We're going to build our own camera crawler for sewer inspection: a wheeled robot on a cable, driven from the van, that goes down the manhole on a rope. Our contractors survey 300 to 2000 mm pipes and are tired of renting. From 450 to 700 mm the camera has to sit on the pipe's centre line. They need to look straight at a joint and follow it all the way round in 10 seconds, and to see behind them, because they back up over their own cable. It has to carry a 0.5 kg clip-on locating sonde on the camera. A damaged camera head should be swapped on site without opening the robot's body.

It should do 25 m/min and drag 120 N of cable. Keep it under 25 kg, and no more than 850 mm long when folded for the manhole. It works under water and grit: IP68 at 10 m, and every housing must take 1.5 bar from inside, which is our leak test. The reel supplies 72 V DC over two cores, and I want normal running to stay within 220 W. The cable ends in an M30 x 1.5 nut round a two-pole plug. If the robot gets stuck we winch it out by that cable, so the connection must take 2 kN.

We'll make 200 a year. Parts and labour should come in under 9,000 euros. We're a machine shop with lathes and mills and two fitters for assembly. There's no money for casting dies or injection moulds; one simple rubber mould is the limit.

---

**What the pipe leaves me**

The 300 mm pipe sets the width and the 700 mm pipe sets the height. I start with 200 mm tyres. Their 11 mm crown runs on a flat floor, and a cone falls from it to 150 mm diameter at the outside, to suit a round wall. That outer edge lies 127 mm from the centre plane, so the smallest bore that passes the wheels is 2 × √(127² + 75²) = 295 mm. A plain 200 mm cylinder of the same width would need 323 mm.

For the pull I add a 20 % ramp at a dropped joint to the 120 N of cable. With 200 N of weight that makes 160 N, or 8 N m per side at a 100 mm radius.

**Two motors, four wheels**

Steering is by speed difference between the sides. Four motors, one at each wheel, would be simple mechanically. A suitable 42 mm gear motor is 104 mm long plus a 20 mm shaft, though, and the body is 100 mm wide. Four would also mean two more motors and drivers to buy, and the 9,000 euros favours two. So I use two 75 W motors lying lengthwise, one ahead of the middle and one behind.

Each motor turns a middle axle through a 14:26 bevel pair, and two chains take the drive to that side's wheels. The motor's 5 N m at 100 rpm becomes 9.3 N m at 53.8 rpm, and I count on 8.36 after losses. The speed on the crown is π × 0.2 × 53.8 = 34 m/min. In a 300 mm pipe the tyres roll on their 150 mm outer edge, which gives π × 0.15 × 53.8 = 25.4. A 14:28 pair would pull 180 N instead of 167, but make only 24 m/min there.

The chains are 8 mm pitch on 11-tooth sprockets of 14.2 mm pitch radius. Shared between two wheels, the pull is 4.18 / 0.0142 = 294 N. If one wheel jams at the 18.6 N m peak it reaches 1,310 N, against the 4.4 kN that ISO 606 asks of this chain. An acetal shoe under each lower run takes up the slack with a jack screw.

Each axle is hardened 420 stainless and runs on two 6002 bearings in a stainless cartridge. If the whole 200 N lands on one wheel, at the middle of its tyre, the outer bearing sees 200 × 62 / 13 = 950 N. A third bearing steadies the inner end. On the wheel axles that is a plain sintered bush, which is the cheap choice.

**A body that holds gas**

Aluminium keeps the shells light; steel would nearly triple their mass. Casting is out for lack of dies, so tub and deck are milled from 6061 plate and anodised. The wheel drives sit in the tub and electronics under the deck, which serves as their heat sink. At 1.5 bar the deck lifts with about 4.7 kN, or on average 300 N on each of sixteen M3 screws.

I charge the crawler with dry nitrogen, so that a leak blows outward. Body, carrier and head are separate rooms, each with its own valve and pressure sensor, and one damaged room doesn't flood the others. The shaft seals are 5 bar types with two opposed lips.

The stainless tether socket carries the M30 thread on four M5 screws, so 2 kN is 500 N each. A tail block holds the rear camera and two lamps. A hinged stainless bail takes the rope.

**Raising the camera level**

A single arm would pitch the camera by the whole swing and use up tilt range. A parallelogram of four 304 links keeps it level. The links are 327 mm long because the folded carrier must clear the nose: anything under about 320 mm would touch. From 3 to 55 degrees they lift the camera axis from 153 to 404 mm above the floor.

With the sonde, 4.5 kg at 327 mm is 14.4 N m, plus the links' own weight. Two 120 N gas springs give 6.9 N m when folded, a little under half of that. Raised, they push somewhat harder than the weight, so the drive must hold in both directions. A geared shaft would need a brake. A Tr12 x 2 screw with a bronze nut, working a lever 25.5 mm from the cross shaft, holds by itself at a 3.3 degree lead angle, as long as friction stays above 0.056. The rated 20 N m puts 780 N on the screw and, at a friction of 0.1, needs about 0.7 N m from a 1 N m motor.

**Following a joint round**

A pan-and-tilt head would need both axes moving together to trace a joint. I put a roll axis along the pipe and a tilt axis across it: tilt 90 degrees, then roll once. A slip ring makes the roll endless, and 45 degrees/s takes 8 s.

A tilt motor on its own axis would stick 38 mm out of the fork's side. It lies across the fork's base instead and drives through 14, 80 and 40 teeth: 0.6 × 40/14 = 1.7 N m, of which I count 1.5. The sonde, with its centre say 80 mm out, needs 0.4. Roll has 1 N m available. Friction clutches slip at about 2.4 N m on tilt and 1.5 on roll, so a knock turns the head instead of breaking teeth. After a slip the axis must find its zero again.

The whole roll drive sits in a 45 mm stainless neck that plugs into the carrier. One ring nut releases the head, and both connector halves are sealed when parted.

**Power and cables**

A converter makes 24 V from the tether's 72. Wheels take 149 W, lift 16, lamps 17, head motors 7, and cameras, modem and small lights about 11. That is 200 W, leaving 20 for conversion loss. A 6 mm cable runs from the deck to the carrier with 220 mm hanging free; folded, it needs 207.

**Making and assembling it**

At 200 a year nearly everything is turned or milled from stock. The links are laser cut and the chain guard is punched. The tyres use the one rubber mould and are bonded to turned hubs. Six identical cartridges and one cheek for both sides of the fork keep set-ups down. Motors, bearings, seals, chains, optics and connectors are bought.

Motors and shoes go into the tub first, then bevels, sprockets and chains. The axles are pushed in from the sides. The deck is fitted out upside down with the lift drive and boards, then screwed on. Links and carrier follow, then the head, and the wheels last. Wheels and head come off from outside; chain adjustment means opening the body.

**Check against the brief**

- 300 mm pipe: met, with only 5 mm to spare on bore. Deposits or a displaced joint can stop it, and the camera rides 48 mm above centre. I need the buyer's smallest real bore; under 295 the tyres must be narrower.
- Centred from 450 to 700 mm: met. The axle lies √(R² − 101²) − 100 below centre, which gives 370 to 830 mm.
- 2000 mm pipe: two lamp pods give about 2,000 lm; to be tested.
- Joint in 10 s: met, 8 s. Rear view: met.
- Sonde, 0.5 kg: met on lift, roll and tilt torque. Whether its clip clears the fork at full tilt is to be tested.
- 25 m/min: met on the crown, with 34, but not shown in a 300 mm pipe, where the sum gives 25.4 and 1.1 mm off the tyre's rolling radius would use up the margin. The pull is 167 N, against the ramp's 160 before rolling drag. Both are to be measured under load, since the tyre's edge flattens and my drive losses are a guess; a shortfall needs a stronger or faster motor.
- 120 N pull: the drives give 167 N, but the tyres need a friction of 0.6 on the level and 0.8 on the ramp; to be tested on wet pipe. If it gives less, the tyre's rubber or tread must change; ballast to 25 kg only brings 0.6 down to 0.49.
- 25 kg: estimated at 20 to 22; to be weighed.
- 850 mm folded: met for the bare crawler, 737. That leaves 113 for the cable's plug and the sonde, whose lengths I still have to ask for.
- Rope: at 25 kg the bail's two pivots carry 123 N each; jerks and the hanging angle are still to be worked out.
- IP68 at 10 m and 1.5 bar: to be tested.
- 72 V: met at 72, but the converter takes 75 at most, so the reel's voltage may rise by 4 % at most. The reel's data must confirm that, or the converter changes. 220 W: to be measured; the sum above leaves no margin, so the lift may have to wait while driving.
- 2 kN: to be tested by a proof pull; the screws see 500 N each.
- Head swap: met.
- 9,000 euros: not costed, nor are the two fitters' hours counted; both must be before release. Two drives, shared pieces and plain bushes serve it.

Still open: braking is by shorting the motors, which slows the crawler but doesn't lock it on a slope. Whether it must is a question for the buyer; a motor brake isn't drawn. There is no declutching, so a dead crawler is winched out against its gearboxes, or skids at about 200 × 0.8 = 160 N. The tilt idler runs on an aluminium post that sees 480 N when the clutch slips, and its wear needs watching: the post must get a bronze sleeve for the steel idler to run on.

design.py (build123d, millimetres) builds the pieces and their assembly, and ends with product, the parts list, where each made piece names the folder of its shop programs. Its other words: bodies: what moves as one, the first standing still; joins: how the copies of a body hold; joints: a tree, each at 0 in the pose drawn; stops: copies that meet at the end of a range; loops: pins that close a linkage; couples: gears, screws, belts and cables; rolls: how it runs on the floor; cables: drawn only; order: each copy with the way it comes from, and how far; show: about six seconds of the product at work; along: threaded on before the wire is fixed; yearly: how many are made in a year; spec: the ratings, loads, sizes and flows of such a product; drives: what moves each axis; tools: tool points with their payload. Part 1 of 5:

FILE: design.py
"""Tethered pipe inspection crawler: four driven wheels, a parallelogram lift, and a camera that rolls and tilts."""

import math

from build123d import *

# The crawler drives toward -y; +x is its left. Pieces that turn about a cross axis have z = distance from the centre plane.

# ---------------------------------------------------------------- pose
LIFT = 53  # angle of the links over the deck
TILT = 66  # camera, down from level
BAIL_LEAN = 30  # bail over the deck, aft
SIDES = (1, -1)  # left, right

# ---------------------------------------------------------------- threads and seals
PITCH = {2: 0.4, 2.5: 0.45, 3: 0.5, 4: 0.7, 5: 0.8, 6: 1}  # ISO 261 coarse
CLEAR = {2: 2.2, 2.5: 2.7, 3: 3.4, 4: 4.5, 5: 5.5, 6: 6.6}
HEAD = {2: 3.8, 2.5: 4.5, 3: 5.5, 4: 7, 5: 8.5, 6: 10}  # ISO 4762
SINK = {2: 4.2, 2.5: 5, 3: 6, 4: 8, 5: 9.5, 6: 11}
HEX_KEY = {2: 1.5, 2.5: 2, 3: 2.5, 4: 3, 5: 4, 6: 5}
GROOVE = {1.2: (1.7, 0.9), 2: (2.7, 1.5)}  # face groove for a cord: width, depth
LAND = 1  # between a room and its groove
SCREW_SEAL, ARM_SEAL, POCKET = 4, 7, 0.75  # bores of the 1 mm O-rings round holes that cross a wet joint, and their pockets' depth
GASKET, GASKET_FREE = 0.8, 1  # flat gaskets, squeezed and as cut
PLAY, PRESS = 0.05, 0.02  # comes off every spigot; comes off a bore that grips a bought part
LEAD_IN, LEAD_IN_ANGLE = 1.2, 30  # cone at the mouth of a bore that an O-ring enters
LEAD_IN_WIDE = LEAD_IN * math.tan(math.radians(LEAD_IN_ANGLE))
BEARING_PRESS, BOND = 0.01, 0.03  # a ball bearing's tight seat; the gap for retaining compound
DOWEL, DOWEL_IN = 4, 5  # diameter, and the length that is pressed in
DOWEL_SLIP, DOWEL_SLOT, DOWEL_ROOM = 4.03, 6, 5.5  # a bracket's hole and slot for its two dowels: width, the slot's length, depth
SHIM, BEARING_SHIM, AXLE_SHIM = 0.5, (22, 26), (12, 15)  # shim rings, each picked from a set of 0.1 to 0.8
DISC_SPRING, SPRING_H = (6.2, 12.5, 0.7), 0.83  # DIN 2093 A 12.5, 1 high when free: squeezed to this, it presses with 520 N

# ---------------------------------------------------------------- tub
TUB_W, TUB_FRONT, TUB_REAR, TUB_BOTTOM, SEAM = 100, -186.5, 201, 58, 127
TUB_CORNER, TUB_BEVEL = 3, 2.5
NOSE_W, NOSE_DEPTH, NOSE_LEDGE, CHIN = 48, 4.5, 82, 8  # recess in the nose, bevel under it
ROOM_W, ROOM_FRONT, ROOM_REAR, ROOM_FLOOR, ROOM_R, BAY_W = 81, -177, 187, 64, 6.5, 40
RIM_X, RIM_Y, NOSE_SCREW_X = 47, (-176, -124, -78, -32, 92, 126, 190), 33
TETHER_Z, TETHER_BORE, TETHER_PCD, TETHER_END = 95, 24, 44, 270
VALVE_X, VALVE_Z = 36, 112
RIB_Z, RIB_X, RIB_T, RIB_REACH, STAND_SIZE = 119, 7.5, 10, 9.5, (14, 30)  # ribs and centre stand carry the axles' inner ends
GUARD_T, GUARD_PLAY, GUARD_CORNER, GUARD_SLOT, GUARD_NOTCH, FENCE_X, FENCE_SIZE = 1.21, 0.5, 4, 22, (40, 172), 21.2, (46, 11.3)

# ---------------------------------------------------------------- deck
DECK_W, DECK_NOSE, FLANGE_TOP, FORE_Z, AFT_Z, DECK_BEVEL = 88, -174, 132, 174, 188, 1.5
RAMP_Y, CREST_Y, SLOPE_Y, TAIL_Y, TAIL_Z = 10, 26, 75, 223, 172
DECK_REAR_Z = TAIL_Z + (AFT_Z - TAIL_Z) * (TAIL_Y - TUB_REAR) / (TAIL_Y - SLOPE_Y)
HUMP_W, HUMP_FRONT, HUMP_BACK, HUMP_Z, HUMP_BLEND, GLAND_Z = 26, -6, 40, 198, 1.5, 186
HOLD_W, HOLD_FRONT, HOLD_REAR, CEILING = 76, -168, 186, 159
WAIST_W, WAIST_FRONT, WAIST_REAR, WHEEL_ROOM, WHEEL_ROOF = 58, 4, 88, 46, 180
WELL_Y, WELL_D, WELL_TOP = 12, 14, 191  # cable well under the hump
CLAMP_Y, CLAMP_SIZE, CLAMP_HOLES, CLAMP_NIP = -106, (72, 32, 8), (62, 22), 5.4
BOARD_Y, BOARD_SIZE, BOARD_HOLES, BOARD_T, BOARD_GAP = -62, (68, 120), (44, 112), 1.6, 4
BRICK_Y, BRICK_SIZE, BRICK_HOLES = -146, (58, 37, 13), (47, 26)  # quarter brick
BRICK_PINS, BRICK_PIN_D, PIN_PLAY, BRICK_GAP, POWER_BOARD_SIZE = (50.8, 15.24), (1, 1.6), 0.3, 3, (66, 42)  # its pins have the DOSA quarter brick's places
MODEM_Y, MODEM_SIZE, MODEM_HOLES = 140, (56, 60, 8), (48, 52)
BRAKE_AT, BRAKE_SIZE = (19, 13), (16, 20, 5)  # brake resistor, TO-247
TAIL_EYE_Z, TAIL_LAMP_X, TAIL_ROOM, TAIL_HOLES = 152, 22, (62, 22, 10), (78, 28)
TAIL_PORT, REAR_CAMERA_D, REAR_CAMERA_PCD = 16, 20, 28  # the port passes the tail's plug

# ---------------------------------------------------------------- axles and wheels
AXLE_Z, AXLE_PITCH = 100, 155.5
AXLE_BEARING = (15, 32, 9)  # 6002
CENTRE_BEARING = (12, 24, 6)  # 6901
SINTERED_BUSH_BORE, SINTERED_BUSH_OD, SINTERED_BUSH_L, SINTERED_BUSH_CH = 10, 14, 10, 0.4  # at each wheel axle's inner end
INNER_BEARING_X, OUTER_BEARING_X, CARTRIDGE_END = 42, 55, 72.5
AXLE_SEAL, LIFT_SEAL, SEAL_LIP_D = (15, 26, 7), (15, 22, 7), 17
CARTRIDGE_D, CARTRIDGE_FLANGE, CARTRIDGE_FLANGE_T, CARTRIDGE_PCD = 38, 52, 4, 45
SPROCKET_SEAT, SPROCKET_X, SPROCKET_L, SPROCKET_HUB = 12, 21, 19, 19
WHEEL_SEAT, WHEEL_SEAT_X, AXLE_END, STUB_END = 14, 73, 100, 96
WHEEL_KEY_X, WHEEL_KEY_L = 86, 20
SPACER_D, SPACER_X, SKIRT_D = 52, 60, 40
HUB_D, HUB_IN, HUB_OUT, WEB_IN, WEB_OUT = 135, 89, 128, 98, 116
HUB_LIP_D, DISH_D, HUB_HOLE, HUB_HOLE_PCD, HUB_SCREW_PCD = 128, 112, 24, 80, 36
TYRE_D, CROWN_W, TYRE_W, TYRE_X, SHOULDER_D = 200, 11, 37, (HUB_IN + HUB_OUT) / 2, 150
CARCASS_D, CARCASS_SHOULDER_D, LUGS, LUG_W = 180, 141, 30, 9
CHAIN_PITCH, CHAIN_LINKS, CHAIN_ROLLER, SPROCKET_TEETH, TOOTH_W, ROW_IN = 8, 50, 5, 11, 2.7, 4.7  # ISO 606 05B-1
CHAIN_X = (SPROCKET_X + ROW_IN, SPROCKET_X + SPROCKET_L - ROW_IN)
CHAIN_PLATE, CHAIN_W = 7.1, 8.6
CHAIN_LIFT, SPROCKET_TURN = 8.7, 2  # a shoe lifts each lower run until the chain is snug; 10 more take up 1 % of wear
SHOE_L, SHOE_W, SHOE_R, SHOE_Z, SHOE_ROW, SHOE_PINS, SHOE_PIN_L, SHOE_PIN_IN, JACK_L = 40, 16, 80, 71, 7.5, 28, 30, 6, 16
BEVEL_M, BEVEL_PINION, BEVEL_WHEEL, BEVEL_STUB, BEVEL_BACKLASH = 2, 14, 26, (0.8, 1), 0.1  # stub teeth: over and under the pitch cone
BEVEL_RIM_X, BEVEL_DISH_Z, BEVEL_TOE, BEVEL_BACK_Y, BEVEL_HUB_Y, PINION_KEY_Y = 20, 12.5, 19.5, 27, 37, 29.5
MOTOR_X, MOTOR_Y, MOTOR_D, MOTOR_BOSS, MOTOR_PCD, MOTOR_SHAFT = 2.2, 41, 42, 25, 35, 10
MOUNT_T, MOUNT_W, MOUNT_FOOT, MOUNT_FOOT_T, MOUNT_HOLES, PAD_Z = 11, 46, 22, 7, 37, 69
PINION_BEARING = (17, 26, 5)  # 6803

# ---------------------------------------------------------------- lift
LIFT_Y, LIFT_Z, LINK_L, LINK_DY, LINK_DZ = 60, 162, 327, 24, 23
LINK_X, LINK_T, LINK_SQUARE, PIVOT_D, BUSH_D, BUSH_L = 62, 6.35, 11, 8, 10, 7.5
STUD_D, STUD_THREAD, STUD_THREAD_L, STUD_TAP, STUD_PILOT, STUD_HEX = 12, 8, 10, 11.5, 12, 5  # M8 x 1; the long studs stand that deep in a bore of the carrier
GUIDE_Y, GUIDE_Z = LIFT_Y - LINK_DY, LIFT_Z - LINK_DZ
STRUT_ALONG, STRUT_UNDER, STRUT_Y, STRUT_Z, STRUT_RISE = 231, 6, 14, 140, 9
CAP_D, CAP_FLANGE, CAP_FLANGE_T, CAP_END, CAP_PCD = 32, 46, 4, 58, 39
LIFT_SHAFT_D, LIFT_BEARING = 17, (15, 24, 5)  # 6802
SCREW_Z, SCREW_D, SCREW_LEAD, SCREW_ANGLE, SCREW_COLLAR = 136.5, 12, 2, 30, 14  # Tr12 x 2, ISO 2904
SCREW_BEARING = (10, 26, 8)  # 7000, angular contact
NUT_W, NUT_L, NUT_PIN, NUT_TRAVEL = 18, 22, 8, 13  # travel: each way from under the cross shaft
SLIDER, SLIDER_T, SLIDER_FLANGE = 12, 5.5, (15, 1.5)
LEVER_MIDDLE, LEVER_HUB, LEVER_L, LEVER_BOSS = 29, 28, 32, 27  # at that lift the lever hangs straight down
LEVER_R = LIFT_Z - SCREW_Z
LIFT_LOW, LIFT_HIGH = [LEVER_MIDDLE + s * math.degrees(math.atan2(NUT_TRAVEL, LEVER_R)) for s in (-1, 1)]  # 2 and 56: the nut meets the bracket
BRACKET_W, BRACKET_FRONT, BRACKET_REAR, BRACKET_BOTTOM, BRACKET_BORE, EAR_W, EAR_T = 38, 24.5, 100, 122, 17, 56, 8
PLATE_T, LIFT_MOTOR_D, LIFT_MOTOR_BOSS, LIFT_MOTOR_PCD = 4, 28, 16, 23
ENCODER_X = 22
BAIL_Y, BAIL_Z, BAIL_H, BAIL_KNEE, BAIL_W, BAIL_T, BAIL_BEND = -45, 189, 80, 63, 11, 4.76, 5
BLOCK_X, BLOCK_W, BLOCK_L, BLOCK_FOOT, BLOCK_FOOT_T, BLOCK_HOLES = 34, 11, 11, 31, 4, 21
BAIL_PIN_D, SHOULDER_L, SHOULDER_SUNK = 4.97, 10, 4.6  # of the bail's screws
BAIL_X = BLOCK_X + 0.55  # inside of a leg, on its wave washer

# ---------------------------------------------------------------- carrier: origin on the roll axis, just under the lower pin
PIN_Z, CARRIER_W, CARRIER_FRONT, CARRIER_REAR, BOSS_D = 3, 68, -8, 37, 14
POD_Z, POD_H, LAMP_PITCH, WINDOW_D, BEZEL_T, BACK_T = 54, 36, 28, 23, 9, 5
GLASS_D, GLASS_T = 25, 8  # the glass stands on the gasket
POD_ROOM, POD_DEPTH, POD_HOLES, POD_SCREW_Y = 21, 12, (28, 27.6), 7
BACK_HOLES, BACK_END_HOLE, BACK_WAIST = ((66, 2 * POD_Z), (59, 39)), 63, (29, 8)  # waist: height and radius of the seal's inward bends
LAMP_SCREW, LAMP_WIRE = (14, -5), (14, 4.5)
CHANNEL_D, CHANNEL_W, CHANNEL_DEPTH = 56.6, 3.6, 4  # wire channel under the back plate
LAMP_Z, NECK_RING = POD_Z - LAMP_WIRE[1], 48  # of the lamps' wire holes; bore of the O-ring round the neck
BACK_Y = CARRIER_REAR + BACK_T
BOX_W, BOX_R, BOX_BOTTOM, BOX_FRONT, BOX_REAR, ARM_TOP, LID_T = 56, 26, -41, 72, 94, -24, 4  # folded, the lid leaves the arm cable 9 or more to the nose
BOX_ROOM_W, BOX_ROOM_TOP, BOX_WALL, ARM_HOLE_Z, ARM_SCREW_X, ARM_DOWEL = 38, 15, 6, -30, 13, (24, -35)
DUCT_D, DUCT_FRONT, BOX_GLAND_Y, BOX_VALVE_Y = 9, 52, 64, 85
LID_HOLES = ((24, -36), (-24, -36), (24, -4), (-24, -4), (0, 20.5))
HEAD_BOARD_SIZE, HEAD_BOARD_HOLES, HEAD_BOARD_GAP = (36, 48), (27, 38), 2

# ---------------------------------------------------------------- neck: z of its pieces is y of the carrier
NECK_D, NECK_FRONT, NECK_REAR, NECK_BORE, NECK_SEAMS = 45, -47, 55, 38, (-36, -24)
ROLL_BEARING, ROLL_BEARING_Y = (25, 37, 7), (-40.5, -28)  # 6805
SPINDLE_FRONT, SPINDLE_BACK, SPINDLE_NOSE, SPINDLE_BORE, SPINDLE_TAIL, SPINDLE_END = -62, -20.5, 22, 16, 8, -3
SLIP_RING_D, SLIP_RING_Y, SLIP_RING_L, HOME_Y, MAGNET_R, WIRE_R = 24, -18, 16, -15.5, 9.5, 8.6
HOME_MAGNET, MAGNET_SUNK = (3, 4), 2  # its pole stands clear of the spindle, whose steel would short the field
NECK_SEAL, NECK_LIP, NECK_LIP_D = (25, 35, 5), 1, 27
CLUTCH_D, CLUTCH_HEAD, CLUTCH_FLATS, CLUTCH_END, CLUTCH_PLATE, CLUTCH_RELIEF = 6, (7.9, 1.5), 4.8, -27.7, (13, 2.5), 10
SENSOR_SIZE, SENSOR_SUNK = (5, 6), 2
FRAME_BORE, FRAME_WALL_Y, FRAME_END, FRAME_SLOT, FRAME_SET_Y, FRAME_PIN_R = 30, -1, 2, 23, -10, 15
ROLL_MOTOR_BOSS, ROLL_MOTOR_PCD, DRIVE_BORE, DRIVE_FLAT, DRIVE_DEPTH, FRAME_WIRE_R = 12, 17, 4.04, 1.52, 9, 14.5  # the motor's D shaft turns the clutch
PLUG_FRONT, PLUG_SEAL_Y, PLUG_STEP_Y, PLUG_SCREW_Y, PLUG_STEP, PLUG_BORE, PLUG_FLOOR = 44, 46.5, 49, 51, 38.8, 24, 58
MATE_Y, PLUG_NOSE, NOSE_L, LOCK_THREAD, LOCK_NUT_D, KEY_PROUD = 62, 20, 7.5, 42, 44.2, 9  # the key pin enters before nose, thread and contacts
CONNECTOR_D, CONNECTOR_FLAT, CONNECTOR_FLANGE, CONNECTOR_SEAL = 12, 4.8, (16, 1.5), 12.5
SOCKET_PCD, SOCKET_SPIGOT, FORK_HUB_PCD, FORK_SET_Y, DOG = 31, 20, 35, -51.5, (3.5, 1.5)

# ---------------------------------------------------------------- fork and camera
FORK_D, FORK_REAR, FORK_FRONT, FORK_W, SCOOP_R, TILT_Y = 74, -56, -98, 52, 41.3, -126
FORK_RIBS, FORK_RIB_Y, RIB_PITCH, RIB_W = 5, -67, 6, 3
HEAD_M, PINION_TEETH, IDLER_TEETH, TILT_TEETH, GEAR_W = 0.5, 14, 80, 40, 3
HEAD_MOTOR_D, HEAD_MOTOR_L, HEAD_MOTOR_BOSS, HEAD_MOTOR_PCD = 16, 38, 7, 13
PINION_BORE, PINION_FLAT, PINION_JOURNAL, TILT_BUSH_D, TILT_BUSH_L, TILT_BUSH_SPIGOT = 3.04, 1.02, 5.5, 16.6, 8, 7.5
IDLER_Y = TILT_Y + HEAD_M * (IDLER_TEETH + TILT_TEETH) / 2
TILT_MOTOR_Y = IDLER_Y + HEAD_M * (IDLER_TEETH + PINION_TEETH) / 2
FORK_ROOM = (17, 32)
CHEEK_H, CHEEK_NOSE_R, CHEEK_T, COVER_T, COVER_BEVEL, COVER_ROOM = 54, 21, 6.5, 5, 1.9, 3.5
CHEEK_X, COVER_X = FORK_W / 2, FORK_W / 2 + CHEEK_T
CHEEK_HOLES = [(y, z) for y in (-63, -82) for z in (22.3, -22.3)]
CHEEK_CAP_D, CHEEK_CAP_T, CHEEK_PORT, POST_D, NOSE_BOSS_R, SPANNER_PCD, SPANNER_HOLE = 38, 1.5, 32, 8, 9, 28, 2.5
CHEEK_CAP_DRAW = 0.1  # the cap stands so far off its post, and its screw draws it down like a spring: it clamps the cover's nose on the seal
NOSE_BOSS_H, NOSE_POCKET = 1.5, (16, 5.3)  # the pocket under the boss: diameter and depth
TILT_BEARING, TRUNNION_PCD, TRUNNION_SEAT, STOP_R, STOP_ANGLE = (15, 21, 4), 9.5, 4.2, 15, 90  # 6702
TRUNNION_NOSE, TRUNNION_LEAD_IN = (13.4, 1.9), (0.7, 20)  # inside the seat's O-ring: diameter and length; its cone's length and angle, ISO 3601-2
SEAT_LEAD_IN = 0.6  # cone at the mouth of a trunnion's seat, for the O-ring's 1 mm cord
TRUNNION_HEAD, CONE_ANGLE, CONE_L, GEAR_WEB, WAFER_HEAD = 16.6, 12, 1.8, (10.5, 0.7), (8, 1.5)  # web: bore and thickness
TRUMPET_BORE, TRUMPET_R, TRUMPET_FLANGE = 3, 3.5, (11, 2.8)
CAMERA_D, CAMERA_W, CAMERA_BACK, CAMERA_FLAT, CAMERA_FRONT, CAMERA_END = 64, 51, -24.5, 26, 31, -35  # z from the tilt axis
CAMERA_RIBS, CAMERA_RIB_Z, CAMERA_RIB_PITCH, CAMERA_END_D = 7, -21, 6.5, 41
CAMERA_ROOM, CAMERA_HOLES, CAMERA_THREAD, CAMERA_NOSE = (34, 40), (20, 51), 58, 41.4
BEZEL_D, BEZEL_END, BEZEL_WINDOW, BEZEL_KNURL, FRONT_GLASS = 63, 48, 49, 7, (56, 3)
LENS_PORT, LED_PORT, LED_PCD, LED_PORTS, HOOD_ROOM, GUIDE_L = 23, 5.5, 41, 12, (26.4, 49, 2), 4
RING_D, RING_BORE, RING_Z, RING_PCD, RING_TURN, LASER_D = 52, 25, 36, 46, 75, 5
ZOOM_W, ZOOM_L, ZOOM_HOLES, ZOOM_LENS = 30, 50, 34.6, 16

# ---------------------------------------------------------------- bought units
WHEEL_MOTOR_SIZE = (MOTOR_D, 42, 54, 8, MOTOR_BOSS, 2.5, MOTOR_SHAFT, 20)  # diameter; gearbox, can, end cap; boss and shaft with their lengths
LIFT_MOTOR_SIZE = (LIFT_MOTOR_D, 33, 42, 3, LIFT_MOTOR_BOSS, 2, 6, 18)
ROLL_MOTOR_SIZE = (22, 24, 16, 5, ROLL_MOTOR_BOSS, 1.5, 4, 12)
HEAD_MOTOR_SIZE = (HEAD_MOTOR_D, 16, 18, HEAD_MOTOR_L - 34, HEAD_MOTOR_BOSS, 1, 3, 10)
STRUT_L, STRUT_STROKE, STRUT_TUBE, STRUT_BODY, STRUT_ROD, STRUT_BALL, STRUT_SOCKET, STRUT_END = 245, 90, 15, 120, 6, 8, 13, 16
STRUT_THREADS = (6, 14)  # of the ball studs: in the deck, and through link and nut
MAGNET_RING, READER_SIZE, EAR = (24, 6), (8, 22, 5.5), 2
PAD_SIZE, COLLIMATOR, LASER_L = (56, 44), (20, 11), 10
MAIN_PLUGS = {"supply": (0, 46), "left": (16, 32), "right": (-16, 32), "lift": (26, -30), "reader": (22, -46), "arm": (0, -46), "modem": (-21, -46), "tail": (-24, -30), "brake": (29, 36)}
HEAD_PLUGS = {"arm": (0, -19), "lamps": (0, -12), "camera": (0, 19.5)}
POWER_INLET, POWER_OUTLET, INLET_PEG, OUTLET_HOLES = (10, -4.5), (29, 0), (3, 10.05), (2.7, 7.2)  # on the power board: a Mini-Fit Jr. socket with its peg, and the holes for a lead
RING_WIRE_R, LASER_WIRE, WIRE_GAP = 15.2, (15.2, 4.6), 2.8  # wire pads on the lamps' boards


# ================================================================ helpers
UP = (Align.CENTER, Align.CENTER, Align.MIN)
DOWN = (Align.CENTER, Align.CENTER, Align.MAX)
X, Y, Z = Vector(1, 0, 0), Vector(0, 1, 0), Vector(0, 0, 1)
FLIP = Rot(180, 0, 0)


def spot(at, out, along=None):
    """A place on a face: z points out of it."""
    return Location(Plane(at, x_dir=along or (Y if abs(out.X) > 0.99 else X if abs(out.X) < 0.01 else Z), z_dir=out))


def across(side, y, z, turn=0):
    """A cross axis: z points out to that side, and x is turned from aft toward up."""
    return spot((0, y, z), X * side, Y.rotate(Axis.X, turn))


def up(z):
    return Pos(0, 0, z)


def ring(pcd, count, z, start=0, down=False):
    return [Rot(0, 0, start + 360 * k / count) * Pos(pcd / 2, 0, z) * (FLIP if down else Pos()) for k in range(count)]


def radial(d, z, *angles):
    return [Rot(0, 0, a) * spot((d / 2, 0, z), X) for a in angles]


def corners(place, size):
    return [place * Pos(u * size[0] / 2, v * size[1] / 2) for u in SIDES for v in SIDES]


def within(place, spots, lift=0):
    return [place * s * up(lift) for s in spots]


def drill(places, d, depth):
    with Locations(*places):
        Cylinder(d / 2, depth, align=DOWN, mode=Mode.SUBTRACT)


def tap(places, m, depth, pitch=None):
    """A blind thread; its tap drill goes two pitches deeper."""
    pitch = pitch or PITCH[m]
    drill(places, m, depth)
    drill(places, m - pitch, depth + 2 * pitch)


def sealed_bore(places, d, depth, lead_in=LEAD_IN):
    drill(places, d, depth)
    with Locations(*places):
        Cone(d / 2, d / 2 + lead_in * math.tan(math.radians(LEAD_IN_ANGLE)), lead_in, align=DOWN, mode=Mode.SUBTRACT)


def pin_hole(places, d, depth):
    """Reamed; its drill goes 1 deeper."""
    drill(places, d, depth)
    drill(places, round(d - 0.2, 1), depth + 1)


def hole_and_slot(hole, slot):
    """For two dowels: the reamed hole places the piece, and the slot, which points at the hole, only keeps it from turning."""
    pin_hole([hole], DOWEL_SLIP, DOWEL_ROOM)
    with BuildSketch(Plane(slot.position, x_dir=hole.position - slot.position, z_dir=Plane(slot).z_dir)) as oval:
        SlotOverall(DOWEL_SLOT, DOWEL_SLIP)
    extrude(oval.sketch, -DOWEL_ROOM, mode=Mode.SUBTRACT)


def d_shape(d, flat_at, z=0):
    """A circle with a flat toward +x."""
    with BuildSketch(Plane.XY.offset(z)) as shape:
        Circle(d / 2)
        with Locations((flat_at, 0)):
            Rectangle(d, d, align=(Align.MIN, Align.CENTER), mode=Mode.SUBTRACT)
    return shape.sketch


def pocket(places, bore):
    drill(places, bore + 2, POCKET)


def counterbore(places, m, depth, sink):
    drill(places, CLEAR[m], depth)
    drill(places, SINK[m], sink)


def countersink(places, m, depth):
    """For ISO 10642 heads."""
    drill(places, CLEAR[m], depth)
    with Locations(*within(Pos(), places, 0.5)):
        Cone(m / 2, 1.12 * m + 0.5, 0.62 * m + 0.5, align=DOWN, mode=Mode.SUBTRACT)


def section(points):
    """Half the section of a turned piece, from (diameter, z) or (diameter, z, chamfer)."""
    corner = [Vector(p[0] / 2, p[1]) for p in points]
    outline = []
    for k, (p, c) in enumerate(zip(points, corner)):
        ways = corner[k - 1] - c, corner[(k + 1) % len(points)] - c
        outline += [c + w.normalized() * p[2] for w in ways] if len(p) > 2 else [c]
    with BuildSketch(Plane.XZ) as half:
        with BuildLine():
            Polyline(*outline, close=True)
        make_face()
    return half.sketch


def gland_groove(d, z, cord):
    """Section points of an O-ring's groove in a spigot, with z rising."""
    root, wide = d - 1.55 * cord, 4 * cord / 3
    return [(d, z - wide / 2), (root, z - wide / 2), (root, z + wide / 2), (d, z + wide / 2)]


def hull(circles, plane=Plane.XY, grow=0):
    """The outline of a band round circles (x, y, radius), which are listed anticlockwise; a circle with a negative radius dents it from outside."""
    circles = [(Vector(x, y), r + grow) for x, y, r in circles]
    ways = []
    for (a, ra), (b, rb) in zip(circles, circles[1:] + circles[:1]):
        ways.append(math.degrees(math.atan2((b - a).Y, (b - a).X) - math.acos((ra - rb) / (b - a).length)))
    on = lambda k, angle: circles[k % len(circles)][0] + Vector(circles[k % len(circles)][1], 0).rotate(Axis.Z, angle)
    with BuildSketch(plane) as outline:
        with BuildLine():
            for k, way in enumerate(ways):
                turn = (way - ways[k - 1]) % 360 - 360 * (circles[k][1] < 0)
                ThreePointArc(on(k, ways[k - 1]), on(k, ways[k - 1] + turn / 2), on(k, way))
                Line(on(k, way), on(k + 1, way))
        make_face()
    return outline.sketch


def oblong(w, h, r, middle=0):
    return [(u * (w / 2 - r), middle + v * (h / 2 - r), r) for u, v in ((1, -1), (1, 1), (-1, 1), (-1, -1))]


def between(w, front, rear, r):
    return oblong(w, rear - front, r, (front + rear) / 2)


def seal_groove(room, plane, cord):
    """Cuts the groove that runs round a room, into the face whose outside the plane's z points to."""
    wide, deep = GROOVE[cord]
    extrude(hull(room, plane, LAND + wide) - hull(room, plane, LAND), deep, dir=-plane.z_dir, mode=Mode.SUBTRACT)


def seal_cord(room, cord):
    """The O-ring that lies in that groove."""
    wide, deep = GROOVE[cord]
    path = hull(room, Plane.XY.offset(cord / 2 - deep), LAND + wide / 2).face().outer_wire()
    with BuildPart() as seal:
        with BuildSketch(Plane(path @ 0, z_dir=path % 0)):
            Circle(cord / 2)
        sweep(path=path)
    return seal.part


def flank(module, teeth, pitch_r, backlash, height=(1, 1.25)):
    """Radius and half angle of a 20 degree involute tooth at its root, foot, middle and tip."""
    base = pitch_r * math.cos(math.radians(20))
    involute = lambda r: math.sqrt(max(r * r / base**2 - 1, 0)) - math.acos(min(base / r, 1))
    half = lambda r: math.degrees(math.pi / 2 / teeth - backlash / 2 / pitch_r + involute(pitch_r) - involute(r))
    root, tip = pitch_r - height[1] * module, pitch_r + height[0] * module
    foot = max(base, root + 0.2 * module)
    return [(r, half(r)) for r in (root, foot, (foot + tip) / 2, tip)]


def gear_outline(module, teeth, z, backlash=0.04):
    """A tooth points along +x."""
    (root, _), *side = steps = flank(module, teeth, module * teeth / 2, backlash)
    at = lambda r, angle: Vector(r, 0).rotate(Axis.Z, angle)
    with BuildLine() as tooth:
        Line(at(root, -steps[0][1]), at(side[0][0], -side[0][1]))
        ThreePointArc(*[at(r, -h) for r, h in side])
        Line(at(side[-1][0], -side[-1][1]), at(side[-1][0], side[-1][1]))
        ThreePointArc(*[at(r, h) for r, h in side[::-1]])
        Polyline(at(side[0][0], side[0][1]), at(root, steps[0][1]), at(root, 360 / teeth - steps[0][1]))
    with BuildSketch(Plane.XY.offset(z)) as outline:
        make_face([edge.rotate(Axis.Z, 360 * k / teeth) for k in range(teeth) for edge in tooth.edges()])
    return outline.sketch


KEYS = {10: (3, 1.8, 1.4), 12: (4, 2.5, 1.8), 14: (5, 3, 2.3), 17: (5, 3, 2.3)}  # DIN 6885: width, depth in the shaft and in the hub


def key_seat(d, z):
    return spot((d / 2 - KEYS[d][1], 0, z), X, Z)


def shaft_keyway(d, z, length):
    with BuildSketch(Plane(key_seat(d, z))) as slot:
        SlotOverall(length, KEYS[d][0])
    extrude(slot.sketch, KEYS[d][0], mode=Mode.SUBTRACT)


def hub_keyway(d):
    Box(d / 2 + KEYS[d][2], KEYS[d][0], 4 * TUB_W, align=(Align.MIN, Align.CENTER, Align.CENTER), mode=Mode.SUBTRACT)


def flat(d, z0, z1, angle=0):
    """A flat on a shaft, d / 2 from its axis."""
    with Locations(Rot(0, 0, angle) * Pos(d / 2, 0, z0)):
        Box(TUB_W, TUB_W, z1 - z0, align=(Align.MIN, Align.CENTER, Align.MIN), mode=Mode.SUBTRACT)


def hex_socket(z, af, depth):
    with BuildSketch(Plane.XY.offset(z)) as socket:
        RegularPolygon(af / 2, 6, major_radius=False)
    extrude(socket.sketch, -depth, mode=Mode.SUBTRACT)


def along_y(y, side=1):
    """A plane across the crawler: x to the left, y up (side -1) or down (side 1)."""
    return Plane((0, y, 0), x_dir=X, z_dir=Y * side)


def along_x(x):
    """The side view: x aft, y up."""
    return Plane.YZ.offset(x)


# ================================================================ places and hole patterns
AXLES = [(s, y) for y in (-AXLE_PITCH, AXLE_PITCH, 0) for s in SIDES]  # front, rear and middle; left before right
CARTRIDGE_HOLES = ring(CARTRIDGE_PCD, 4, TUB_W / 2, 45)
RIM_HOLES = [Pos(s * RIM_X, y, SEAM) for s in SIDES for y in RIM_Y] + [Pos(s * NOSE_SCREW_X, TUB_FRONT + TUB_W / 2 - RIM_X, SEAM) for s in SIDES]
TUB_ROOM = between(ROOM_W, ROOM_FRONT, ROOM_REAR, ROOM_R)
TUB_PLAN = between(TUB_W, TUB_FRONT, TUB_REAR, TUB_CORNER)
NOSE_RECESS = between(NOSE_W + 4, TUB_FRONT - 20, TUB_FRONT + NOSE_DEPTH, 7)
DRIVES = [spot((s * MOTOR_X, -s * MOTOR_Y, AXLE_Z), Y * s, X * -s) for s in SIDES]  # gearbox faces: z along the shaft, y up
MOUNT_SCREWS = [spot((u * MOUNT_HOLES / 2, PAD_Z - AXLE_Z, MOUNT_FOOT - 4.5), Y) for u in SIDES]
MOUNT_DOWELS = [spot((u * MOUNT_HOLES / 2, PAD_Z - AXLE_Z, MOUNT_T / 2), Y) for u in SIDES]
GUARD_SCREWS = corners(up(RIB_Z), (2 * RIB_X + RIB_T, 2 * AXLE_PITCH)) + [Pos(0, v * (STAND_SIZE[1] / 2 - 5), RIB_Z) for v in SIDES]
OUTER_ROW = [s * y < 0 for s, y in AXLES[:4]]  # a chain that runs beside its own motor takes the outer row
SHOES = [spot((s * CHAIN_X[outer], y / 2, PAD_Z), Z, X * (-s if outer else s)) for (s, y), outer in zip(AXLES, OUTER_ROW)]  # under each chain's middle, x toward the free row
SHOE_DOWELS, SHOE_JACK = [Pos(SHOE_ROW, v * SHOE_PINS / 2) for v in SIDES], Pos(SHOE_ROW, 0)
CENTRE_X = STAND_SIZE[0] / 2 - CENTRE_BEARING[2]
TETHER = spot((0, TUB_REAR, TETHER_Z), Y)
VALVE = spot((VALVE_X, TUB_REAR, VALVE_Z), Y)
TAIL = spot((0, TUB_REAR, TAIL_EYE_Z), Y)
TAIL_POCKET = oblong(*TAIL_ROOM[:2], ROOM_R)
REAR_CAMERA_SCREWS = ring(REAR_CAMERA_PCD, 2, 0, 90)
CAP_HOLES = ring(CAP_PCD, 4, DECK_W / 2, 45)
GUIDE_SEATS = [across(s, GUIDE_Y, GUIDE_Z) * up(DECK_W / 2) for s in SIDES]
STRUT_SEATS = [across(s, STRUT_Y, STRUT_Z) * up(DECK_W / 2) for s in SIDES]
DECK_GLAND = spot((0, HUMP_FRONT, GLAND_Z), -Y)
CLAMP = Pos(0, CLAMP_Y, FORE_Z)
BLOCKS = [Pos(s * (BLOCK_X - BLOCK_W / 2), BAIL_Y, FORE_Z) * Rot(0, 0, 90 - 90 * s) for s in SIDES]
BLOCK_SCREWS = [Pos(0, v * BLOCK_HOLES / 2) for v in SIDES]
MAIN_BOARD, BRICK, MODEM = [Pos(0, y, CEILING) * FLIP for y in (BOARD_Y, BRICK_Y, MODEM_Y)]
POWER_BOARD = BRICK * up(BRICK_SIZE[2] + BRICK_GAP)
BRICK_PIN_PLACES = [((s * BRICK_PINS[0] / 2, v * BRICK_PINS[1] / 2), BRICK_PIN_D[s > 0]) for s, v in ((-1, -1), (-1, 0), (-1, 1), (1, 1), (1, -1))]  # DOSA, clockwise on the pins' side: plus, enable and minus in; minus and plus out
BRAKE = Pos(*BRAKE_AT, CEILING) * FLIP
EAR_Y = (BRACKET_FRONT + 5.5, BRACKET_REAR - 8)
EAR_HOLES = [Pos(s * (EAR_W / 2 - 4.5), y, CEILING) * FLIP for s in SIDES for y in EAR_Y]
BRACKET_DOWELS = [Pos(s * SCREW_D, y, CEILING) for s, y in zip(SIDES, EAR_Y)]
PLATE_H = 2 * (SCREW_Z - BRACKET_BOTTOM)
PLATES = [spot((0, BRACKET_REAR, SCREW_Z), Y), spot((0, BRACKET_FRONT, SCREW_Z), -Y)]  # the bracket's ends: motor, thrust plate
PLATE_HOLES = corners(Pos(), (BRACKET_W - 8, PLATE_H - 8))
LIFT_MOTOR = PLATES[0] * up(PLATE_T) * FLIP
READER = Pos(ENCODER_X, LIFT_Y, WHEEL_ROOF) * FLIP
READER_HOLES = [Pos(0, v * 8) for v in SIDES]

PODS = [spot((0, CARRIER_FRONT, v * POD_Z), -Y, X * -v) for v in SIDES]  # upper, lower
LAMPS = [Pos(k * LAMP_PITCH, 0) for k in (-1, 0, 1)]
LAMP_SCREWS = [Pos(u * LAMP_SCREW[0], u * LAMP_SCREW[1]) for u in SIDES]
POD_SCREWS = [p for pod in PODS for p in corners(pod, POD_HOLES)]
BACK_SCREWS = [p for size in BACK_HOLES for p in corners(spot((0, 0, 0), Y), size)] + [spot((0, 0, v * BACK_END_HOLE), Y) for v in SIDES]
BACK_END, BACK_BEND = (LAMP_WIRE[0], LAMP_Z, CHANNEL_W), (LAMP_WIRE[0] + CHANNEL_W + BACK_WAIST[1], BACK_WAIST[0], -BACK_WAIST[1])
BACK_ROOM = [(s * x, s * v * z, r) for s in SIDES for v, (x, z, r) in [(-1, BACK_END), (-1, BACK_BEND), (1, (0, 0, (CHANNEL_D + CHANNEL_W) / 2)), (1, BACK_BEND), (1, BACK_END)]]  # round the wire channel
ARM_SCREWS = [spot((s * ARM_SCREW_X, 0, ARM_HOLE_Z), Y) for s in SIDES]
ARM_WIRES = [spot((0, 0, ARM_HOLE_Z), Y)]
ARM_DOWELS = [spot((s * ARM_DOWEL[0], 0, ARM_DOWEL[1]), Y) for s in SIDES]
UPPER_SEATS = [across(s, LINK_DY, PIN_Z + LINK_DZ) * up(CARRIER_W / 2) for s in SIDES]
PILOT_FLOORS = within(Pos(), UPPER_SEATS, -STUD_PILOT)
LOWER_SEATS = [across(s, 0, PIN_Z) * up(DECK_W / 2) for s in SIDES]
BOX_OUTLINE = [(BOX_W / 2 - 3, BOX_BOTTOM + 3, 3), (BOX_W / 2 - 3, -2, 3), (0, 0, BOX_R), (3 - BOX_W / 2, -2, 3), (3 - BOX_W / 2, BOX_BOTTOM + 3, 3)]
BOX_ROOM = between(BOX_ROOM_W, BOX_BOTTOM + BOX_WALL, BOX_ROOM_TOP, 7)
BOX_MIDDLE = (BOX_BOTTOM + BOX_WALL + BOX_ROOM_TOP) / 2
LID_SCREWS = [spot((x, BOX_REAR, z), Y) for x, z in LID_HOLES]
HEAD_BOARD = spot((0, BOX_REAR - HEAD_BOARD_GAP, BOX_MIDDLE), -Y)
BOX_GLAND = spot((0, BOX_GLAND_Y, BOX_BOTTOM), -Z)
BOX_VALVE = spot((0, BOX_VALVE_Y, BOX_BOTTOM), -Z)  # charges housing, wire channel and lamps, which are one room
NECK = spot((0, 0, 0), Y, -Z)  # z aft, x down
ROLL_MOTOR = up(FRAME_END) * FLIP
ROLL_MOTOR_HOLES = ring(ROLL_MOTOR_PCD, 2, 0, 90)
HEAD_MOTOR_HOLES = ring(HEAD_MOTOR_PCD, 2, 0, 90)
FORK_CAVITY = [(y + TILT_MOTOR_Y, z, r) for y, z, r in oblong(*FORK_ROOM, 5)]
CHEEK_OUTLINE = [(FORK_REAR - 2, 2 - CHEEK_H / 2, 2), (FORK_REAR - 2, CHEEK_H / 2 - 2, 2), (IDLER_Y, 0, CHEEK_H / 2), (TILT_Y, 0, CHEEK_NOSE_R), (IDLER_Y, 0, CHEEK_H / 2)]
GEAR_ROOM = [(TILT_MOTOR_Y, 0, 9.5), (IDLER_Y, 0, 21.2), (TILT_Y, 0, 12), (IDLER_Y, 0, 21.2)]
CAMERA_CAVITY = oblong(*CAMERA_ROOM, 6.5)
CAMERA_SCREWS = corners(up(CAMERA_BACK) * FLIP, CAMERA_HOLES)
RING_SCREWS = ring(RING_PCD, 2, 0, RING_TURN)
LASERS = ring(LED_PCD, 2, 0)
TRUNNION_X = CAMERA_W / 2 - TRUNNION_SEAT
TRUNNIONS = [spot((0, 0, 0), X * s, Z) for s in SIDES]  # in the camera: hollow on the left, geared on the right


# ================================================================ body
def make_tub():
    with BuildPart() as tub:
        extrude(hull(TUB_PLAN, Plane.XY.offset(TUB_BOTTOM)), SEAM - TUB_BOTTOM)
        chamfer(tub.edges().group_by(Axis.Z)[0], TUB_BEVEL)
        with Locations(Pos(0, TUB_FRONT, TUB_BOTTOM) * Rot(45, 0, 0)):
            Box(2 * TUB_W, CHIN * math.sqrt(2), CHIN * math.sqrt(2), mode=Mode.SUBTRACT)
        extrude(hull(NOSE_RECESS, Plane.XY.offset(NOSE_LEDGE)), SEAM, mode=Mode.SUBTRACT)
        extrude(hull(TUB_ROOM, Plane.XY.offset(RIB_Z)), SEAM, mode=Mode.SUBTRACT)
        with BuildSketch(Plane.XY.offset(PAD_Z)) as room:
            add(hull(TUB_ROOM))
            Rectangle(*STAND_SIZE, mode=Mode.SUBTRACT)
            for front, rear in (TUB_FRONT, RIB_REACH - AXLE_PITCH), (AXLE_PITCH - RIB_REACH, AXLE_PITCH + RIB_REACH):
                with Locations(*[(s * (RIB_X + RIB_T / 2), front) for s in SIDES]):
                    Rectangle(RIB_T, rear - front, align=(Align.CENTER, Align.MIN), mode=Mode.SUBTRACT)
            fillet(room.vertices().filter_by(lambda v: v.Y < ROOM_FRONT + 1 and abs(v.X) < SPROCKET_X), ROOM_R)
        extrude(amount=RIB_Z - PAD_Z, mode=Mode.SUBTRACT)
        for s in SIDES:  # under each motor
            bay = sorted((s * (MOTOR_Y + 3), s * (AXLE_PITCH - RIB_REACH - 2)))
            extrude(hull(between(BAY_W, *bay, ROOM_R), Plane.XY.offset(ROOM_FLOOR)), PAD_Z - ROOM_FLOOR, mode=Mode.SUBTRACT)
        seal_groove(TUB_ROOM, Plane.XY.offset(SEAM), 2)
        tap(RIM_HOLES, 3, 8)
        tap([p for drive in DRIVES for p in within(drive, MOUNT_SCREWS)], 4, 6.5)
        pin_hole([p for drive in DRIVES for p in within(drive, MOUNT_DOWELS)], DOWEL - PRESS, DOWEL_IN)
        pin_hole([p for shoe in SHOES for p in within(shoe, SHOE_DOWELS)], DOWEL - PRESS, SHOE_PIN_IN)
        tap(GUARD_SCREWS, 3, 6)
        axles = [across(s, y, AXLE_Z) for s, y in AXLES]
        sealed_bore([a * up(TUB_W / 2) for a in axles], CARTRIDGE_D, TUB_W / 2 - INNER_BEARING_X)
        drill([a * up(TUB_W / 2) for a in axles], AXLE_BEARING[1] - 4, 12)
        drill([a * up(RIB_X + RIB_T) for a in axles[:4]], SINTERED_BUSH_OD, RIB_T)
        drill([a * up(STAND_SIZE[0] / 2) for a in axles[4:]], CENTRE_BEARING[1] - BEARING_PRESS, CENTRE_BEARING[2])
        drill([axles[4] * up(CENTRE_X)], CENTRE_BEARING[1] - 4, 2 * CENTRE_X)
        tap([p for a in axles for p in within(a, CARTRIDGE_HOLES)], 3, 5.5)
        drill([TETHER], TETHER_BORE, 16)
        with Locations(TETHER):
            Cone(TETHER_BORE / 2, TETHER_BORE / 2 + LEAD_IN, LEAD_IN, align=DOWN, mode=Mode.SUBTRACT)
        tap(within(TETHER, ring(TETHER_PCD, 4, 0, 45)), 5, 9.5)
        drill([VALVE], 8, 8)  # M8 x 1
        drill([VALVE], 7, 22)
    return tub.part


GUARD_W, GUARD_FRONT, GUARD_REAR = ROOM_W - 2 * GUARD_PLAY, ROOM_FRONT + GUARD_PLAY, ROOM_REAR - GUARD_PLAY
SLOT_Y = (MOTOR_Y - MOUNT_T - 1, AXLE_PITCH - RIB_REACH)


def make_chain_guard():
    """The leads and their slack lie on it; two lanced fences keep them off the bevel wheels."""
    with BuildPart() as guard:
        with BuildSketch() as plan:
            with Locations((0, (GUARD_FRONT + GUARD_REAR) / 2)):
                Rectangle(GUARD_W, GUARD_REAR - GUARD_FRONT)
            chamfer(plan.vertices(), GUARD_CORNER)
            with PolarLocations(0, 2):
                with Locations((MOTOR_X, -SLOT_Y[0])):  # the motor's back stands through, and its lead comes up behind it
                    Rectangle(GUARD_SLOT, SLOT_Y[1] - SLOT_Y[0], align=(Align.CENTER, Align.MAX), mode=Mode.SUBTRACT)
                with Locations((0, -MOTOR_Y)):
                    Rectangle(2 * RIB_X, GUARD_NOTCH[1] - MOTOR_Y, align=(Align.CENTER, Align.MAX), mode=Mode.SUBTRACT)
                with Locations((FENCE_X, 0)):
                    Rectangle(FENCE_SIZE[1], FENCE_SIZE[0], align=(Align.MAX, Align.CENTER), mode=Mode.SUBTRACT)
            with Locations((0, GUARD_NOTCH[1] - 1)):  # for the tether's leads
                Rectangle(GUARD_NOTCH[0], ROOM_W, align=(Align.CENTER, Align.MIN), mode=Mode.SUBTRACT)
        extrude(amount=GUARD_T)
        with PolarLocations(FENCE_X, 2):
            Box(GUARD_T, FENCE_SIZE[0], GUARD_T / 2 + FENCE_SIZE[1], align=UP)
        drill(within(up(GUARD_T - RIB_Z), GUARD_SCREWS), CLEAR[3], GUARD_T)
    return guard.part


def deck_profile():
    with BuildSketch(along_x(-TUB_W / 2)) as side:
        Polygon((DECK_NOSE - 1, SEAM), (TUB_REAR, SEAM), (TUB_REAR, DECK_REAR_Z), (SLOPE_Y, AFT_Z), (CREST_Y, AFT_Z), (RAMP_Y, FORE_Z), (DECK_NOSE - 1, FORE_Z), align=None)
        fillet(side.vertices().filter_by(lambda v: abs(v.X - RAMP_Y) < 0.01), 8)
    return side.sketch


def deck_hump():
    """Its bevel runs down the slope, and its sides blend into the deck."""
    with BuildPart() as beside:
        with Locations((HUMP_W / 2, 0, CEILING)):
            Box(HUMP_W, 2 * SLOPE_Y, SEAM, align=(Align.MIN, Align.CENTER, Align.MIN))
        extrude(deck_profile(), TUB_W, mode=Mode.SUBTRACT)
        fillet(beside.faces().sort_by(Axis.X)[0].edges().filter_by(lambda e: e.center().Z < HUMP_Z), HUMP_BLEND)
    with BuildPart() as hump:
        with BuildSketch(Plane.YZ) as side:
            Polygon((HUMP_FRONT, CEILING), (SLOPE_Y, CEILING), (SLOPE_Y, AFT_Z), (HUMP_BACK, HUMP_Z), (HUMP_FRONT, HUMP_Z), align=None)
        extrude(amount=HUMP_W / 2 + HUMP_BLEND, both=True)
        chamfer(hump.edges().filter_by(lambda e: e.center().Z > AFT_Z and abs(e.center().X) > 1), DECK_BEVEL + HUMP_BLEND)
        with Locations(Pos(0, HUMP_FRONT, HUMP_Z) * Rot(45, 0, 0)):
            Box(DECK_W, DECK_BEVEL * math.sqrt(2), DECK_BEVEL * math.sqrt(2), mode=Mode.SUBTRACT)
        add([beside.part, beside.part.mirror(Plane.YZ)], mode=Mode.SUBTRACT)
    return hump.part

def make_deck():
    with BuildPart() as deck:
        extrude(hull(between(DECK_W, DECK_NOSE, TAIL_Y, TUB_CORNER), Plane.XY.offset(SEAM)), HUMP_Z - SEAM)
        extrude(deck_profile(), TUB_W, mode=Mode.INTERSECT)
        chamfer(deck.edges().filter_by(lambda e: min(v.Z for v in e.vertices()) > CEILING and e.center().Y < TUB_REAR - 1 and (abs(e.center().X) > 1 or e.center().Y < DECK_NOSE + 1)), DECK_BEVEL)
        add(deck_hump())
        extrude(hull(TUB_PLAN, Plane.XY.offset(SEAM)) - hull(NOSE_RECESS, Plane.XY.offset(SEAM)), FLANGE_TOP - SEAM)
        with BuildSketch(Plane.XY.offset(SEAM)) as hold:  # thick walls at the waist take the lift's caps and studs
            with Locations((0, (HOLD_FRONT + HOLD_REAR) / 2)):
                Rectangle(HOLD_W, HOLD_REAR - HOLD_FRONT)
            with Locations((0, (WAIST_FRONT + WAIST_REAR) / 2)):
                Rectangle(DECK_W, WAIST_REAR - WAIST_FRONT, mode=Mode.SUBTRACT)
                Rectangle(WAIST_W, WAIST_REAR - WAIST_FRONT)
            fillet(hold.vertices().filter_by(lambda v: abs(v.X) > WAIST_W / 2 + 1), ROOM_R)
        extrude(amount=CEILING - SEAM, mode=Mode.SUBTRACT)
        extrude(hull(oblong(WAIST_W, WHEEL_ROOM, ROOM_R, LIFT_Y), Plane.XY.offset(CEILING)), WHEEL_ROOF - CEILING, mode=Mode.SUBTRACT)
        extrude(hull(oblong(HOLD_W, BOARD_HOLES[1] - 8, ROOM_R, BOARD_Y), Plane.XY.offset(CEILING)), BOARD_GAP, mode=Mode.SUBTRACT)
        drill([Pos(0, WELL_Y, CEILING) * FLIP], WELL_D, WELL_TOP - CEILING)
        drill([DECK_GLAND], 12, 7)  # M12 x 1.5
        drill([DECK_GLAND], 10.5, WELL_Y - HUMP_FRONT)
        drill(within(up(FLANGE_TOP - SEAM), RIM_HOLES), CLEAR[3], FLANGE_TOP - SEAM)
        caps = [across(s, LIFT_Y, LIFT_Z) for s in SIDES]
        sealed_bore([c * up(DECK_W / 2) for c in caps], CAP_D, DECK_W / 2)
        tap([p for c in caps for p in within(c, CAP_HOLES)], 3, 7)
        tap(GUIDE_SEATS, STUD_THREAD, STUD_TAP, 1)
        tap(STRUT_SEATS, 6, 8)
        tap(corners(CLAMP, CLAMP_HOLES) + corners(MAIN_BOARD, BOARD_HOLES) + corners(MODEM, MODEM_HOLES) + [BRAKE], 3, 6)
        tap(corners(BRICK, BRICK_HOLES), 3, 9)
        tap(within(READER, READER_HOLES), 2, 4.5)
        pin_hole([p * FLIP for p in BRACKET_DOWELS], DOWEL - PRESS, DOWEL_IN)
        tap([p for b in BLOCKS for p in within(b, BLOCK_SCREWS)] + EAR_HOLES, 4, 7.2)
        tap(corners(TAIL, TAIL_HOLES), 3, 7)
        drill([TAIL * Pos(0, 2)], TAIL_PORT, TUB_REAR - HOLD_REAR + 1)
    return deck.part


def make_tail_block():
    with BuildPart() as block:
        with BuildSketch(along_x(-DECK_W / 2)):
            Polygon((TUB_REAR, FLANGE_TOP), (TAIL_Y, FLANGE_TOP), (TAIL_Y, TAIL_Z), (TUB_REAR, DECK_REAR_Z), align=None)
        extrude(amount=DECK_W)
        chamfer(block.faces().sort_by(Axis.Z)[-1].edges().filter_by(lambda e: abs(e.center().X) > 1), DECK_BEVEL)
        face = Plane(TAIL * FLIP)
        extrude(hull(TAIL_POCKET, face), -TAIL_ROOM[2], mode=Mode.SUBTRACT)
        seal_groove(TAIL_POCKET, face, 1.2)
        back = TAIL * up(TAIL_Y - TUB_REAR)
        counterbore(corners(back, TAIL_HOLES), 3, TAIL_Y - TUB_REAR, 3)
        sealed_bore([back], REAR_CAMERA_D, TAIL_Y - TUB_REAR)
        tap(within(back, REAR_CAMERA_SCREWS), 2.5, 5)
        drill([back * Pos(s * TAIL_LAMP_X, 0) for s in SIDES], 12, TAIL_Y - TUB_REAR)  # M12 x 1, rear lamps
    return block.part


TETHER_L, TETHER_FLANGE_T = TETHER_END - TUB_REAR, 6
TETHER_SECTION = [(15, -9, 0.5), (TETHER_BORE - PLAY, -9, 0.8), *gland_groove(TETHER_BORE - PLAY, -4, 1.5), (TETHER_BORE - PLAY, 0), (56, 0, 0.5), (56, TETHER_FLANGE_T, 0.8), (32, TETHER_FLANGE_T),
                  (32, TETHER_L - 19, 0.8), (27.6, TETHER_L - 19), (27.6, TETHER_L - 15), (30, TETHER_L - 15, 1), (30, TETHER_L, 1.1), (16, TETHER_L), (16, TETHER_L - 14), (15, TETHER_L - 14)]


def make_tether_socket():
    with BuildPart() as socket:  # M30 x 1.5 for the tether's nut, M16 x 1 for the connector
        revolve(section(TETHER_SECTION), Axis.Z)
        drill(ring(TETHER_PCD, 4, TETHER_FLANGE_T, 45), CLEAR[5], TETHER_FLANGE_T)
    return socket.part


def make_cable_clamp():
    w, l, h = CLAMP_SIZE
    with BuildPart() as clamp:
        extrude(hull(oblong(w, l, 3)), h)
        chamfer(clamp.edges().group_by(Axis.Z)[-1], 0.8)
        Box(6.5, l, CLAMP_NIP, align=UP, mode=Mode.SUBTRACT)  # nips the 6 mm cable
        counterbore(corners(up(h), CLAMP_HOLES), 3, h, 3)
    return clamp.part


BAIL_LOCK = spot((2.6, -BLOCK_L / 2, BAIL_Z - FORE_Z), -Y)  # a set screw on its shoulder locks the pivot; the hole runs through, for either side


def make_bail_block():
    with BuildPart() as block:
        Box(BLOCK_W, BLOCK_FOOT, BLOCK_FOOT_T, align=UP)
        fillet(block.edges().filter_by(Axis.Z), 3)
        Box(BLOCK_W, BLOCK_L, BAIL_Z - FORE_Z + BLOCK_L / 2, align=UP)
        chamfer(block.edges().group_by(Axis.Z)[-1], 0.8)
        drill(within(up(BLOCK_FOOT_T), BLOCK_SCREWS), CLEAR[4], BLOCK_FOOT_T)
        pivot = [spot((BLOCK_W / 2, 0, BAIL_Z - FORE_Z), X)]
        drill(pivot, 4, BLOCK_W)
        drill(pivot, 5, SHOULDER_SUNK)  # the screw's shoulder bears here, not its thread
        drill([BAIL_LOCK], 3, BLOCK_L)
    return block.part


def bail_line(out):
    """The strip's inner face, or a face that far outside it: origin between the pivots, z toward the top bar."""
    x, z, lean = BAIL_X + out, BAIL_H - BAIL_T + out, out * math.tan(math.radians(22.5))
    shoulder = BAIL_X - (BAIL_H - BAIL_T - BAIL_KNEE) + lean
    return [(x, -BAIL_W / 2), (x, BAIL_KNEE + lean), (shoulder, z), (-shoulder, z), (-x, BAIL_KNEE + lean), (-x, -BAIL_W / 2)]


def make_bail():
    with BuildPart() as bail:
        with BuildSketch(Plane.XZ):
            with BuildLine():
                inner = FilletPolyline(*bail_line(0), radius=BAIL_BEND)
                outer = FilletPolyline(*bail_line(BAIL_T), radius=BAIL_BEND + BAIL_T)
                for k in (0, -1):
                    Line(bail_line(0)[k], bail_line(BAIL_T)[k])
            make_face()
        extrude(amount=BAIL_W / 2, both=True)
        fillet(bail.edges().filter_by(Axis.X).group_by(Axis.Z)[0], BAIL_W / 2 - 0.5)
        drill([spot((TUB_W / 2, 0, 0), X)], 5.1, TUB_W)
    return bail.part


# ================================================================ wheel drives
BEARING_LIP_X = OUTER_BEARING_X + AXLE_BEARING[2] + 0.1
CARTRIDGE_TOP = TUB_W / 2 + CARTRIDGE_FLANGE_T


def seal_seat(seal, z, end):
    """Section points from a nose's end inward. The seal goes in from inside: the gas presses it on the lip, and the bearing stands behind it."""
    return [(SEAL_LIP_D, end), (SEAL_LIP_D, z + seal[2] + 0.2), (seal[1], z + seal[2] + 0.2), (seal[1], z, 0.5)]


CARTRIDGE_SECTION = [(AXLE_BEARING[1], INNER_BEARING_X + 0.2, 0.5), (CARTRIDGE_D - PLAY, INNER_BEARING_X + 0.2, 0.6), *gland_groove(CARTRIDGE_D - PLAY, 46, 1.5), (CARTRIDGE_D - PLAY, TUB_W / 2),
                     (CARTRIDGE_FLANGE, TUB_W / 2), (CARTRIDGE_FLANGE, CARTRIDGE_TOP, 0.5), (CARTRIDGE_D, CARTRIDGE_TOP), (CARTRIDGE_D, CARTRIDGE_END, 1),
                     *seal_seat(AXLE_SEAL, BEARING_LIP_X, CARTRIDGE_END), (AXLE_BEARING[1], BEARING_LIP_X)]


def make_cartridge():
    with BuildPart() as cartridge:
        revolve(section(CARTRIDGE_SECTION), Axis.Z)
        drill(within(up(CARTRIDGE_FLANGE_T), CARTRIDGE_HOLES), CLEAR[3], CARTRIDGE_FLANGE_T)
    return cartridge.part


WHEEL_PILOT = (SINTERED_BUSH_BORE - 0.02, RIB_X, RIB_X + RIB_T + 0.5)  # diameter, from, to
MIDDLE_PILOT = (CENTRE_BEARING[0] - 0.02, CENTRE_X, STAND_SIZE[0] / 2)  # slides into its bearing by hand
WHEEL_SHOULDER, MIDDLE_SHOULDER = SPROCKET_X + SPROCKET_L, SPROCKET_X + SPROCKET_L + SHIM


def axle_section(pilot, shoulder, end):
    """pilot: the journal for the third bearing, inboard of the sprockets."""
    (d, tip, step), seat, journal, collar = pilot, SPROCKET_SEAT - 0.02, AXLE_BEARING[0], INNER_BEARING_X + AXLE_BEARING[2]
    return [(0, tip), (d, tip, 0.5), *([(d, step), (seat, step, 0.4)] if d < seat else []), (seat, shoulder), (journal, shoulder, 0.5),
            (journal, collar), (18, collar), (18, OUTER_BEARING_X), (journal, OUTER_BEARING_X), (journal, WHEEL_SEAT_X, 0.4), (WHEEL_SEAT - 0.03, WHEEL_SEAT_X), (WHEEL_SEAT - 0.03, end, 0.8), (0, end)]


SPROCKET_KEY = (SPROCKET_X + SPROCKET_L / 2, 18)  # middle and length
MIDDLE_KEY = ((MIDDLE_PILOT[2] + SPROCKET_X + SPROCKET_L) / 2, 32)


def axle(pilot, key, shoulder, end):
    with BuildPart() as shaft:
        revolve(section(axle_section(pilot, shoulder, end)), Axis.Z)
        shaft_keyway(SPROCKET_SEAT, *key)
        if end == AXLE_END:
            shaft_keyway(WHEEL_SEAT, WHEEL_KEY_X, WHEEL_KEY_L)
        tap([up(end)], 6, 13)
    return shaft.part


def make_wheel_axle():
    return axle(WHEEL_PILOT, SPROCKET_KEY, WHEEL_SHOULDER, AXLE_END)


def make_middle_axle():
    return axle(MIDDLE_PILOT, MIDDLE_KEY, MIDDLE_SHOULDER, STUB_END)


SPROCKET_R = CHAIN_PITCH / 2 / math.sin(math.pi / SPROCKET_TEETH)
SPROCKET_TIP = 31.6
SPROCKET_SCREW = radial(SPROCKET_HUB, SPROCKET_L - ROW_IN, 180)


def sprocket_section(rows):
    teeth = [p for z in rows for p in [(SPROCKET_HUB, z - TOOTH_W / 2), (SPROCKET_TIP, z - TOOTH_W / 2, 0.6), (SPROCKET_TIP, z + TOOTH_W / 2, 0.6), (SPROCKET_HUB, z + TOOTH_W / 2)]]
    return [(SPROCKET_SEAT, 0, 0.3), (SPROCKET_HUB, 0), *teeth, (SPROCKET_HUB, SPROCKET_L), (SPROCKET_SEAT, SPROCKET_L, 0.3)]


def sprocket(rows):
    """A tooth gap and the keyway point along +x."""
    with BuildPart() as wheel:
        revolve(section(sprocket_section(rows)), Axis.Z)
        gap = hull([(SPROCKET_R, 0, 0.51 * CHAIN_ROLLER), (SPROCKET_R + 8, 0, 0.51 * CHAIN_ROLLER + 4.2)])
        for k in range(SPROCKET_TEETH):
            extrude(gap.rotate(Axis.Z, 360 * k / SPROCKET_TEETH), SPROCKET_L, mode=Mode.SUBTRACT)
        hub_keyway(SPROCKET_SEAT)
        if len(rows) == 1:
            drill(SPROCKET_SCREW, 4, SPROCKET_HUB / 2)
    return wheel.part


def make_sprocket():
    return sprocket([ROW_IN])


def make_twin_sprocket():
    return sprocket([ROW_IN, SPROCKET_L - ROW_IN])


SHOE_TOP = AXLE_Z - SPROCKET_R + CHAIN_LIFT - CHAIN_PLATE / 2 - 0.1
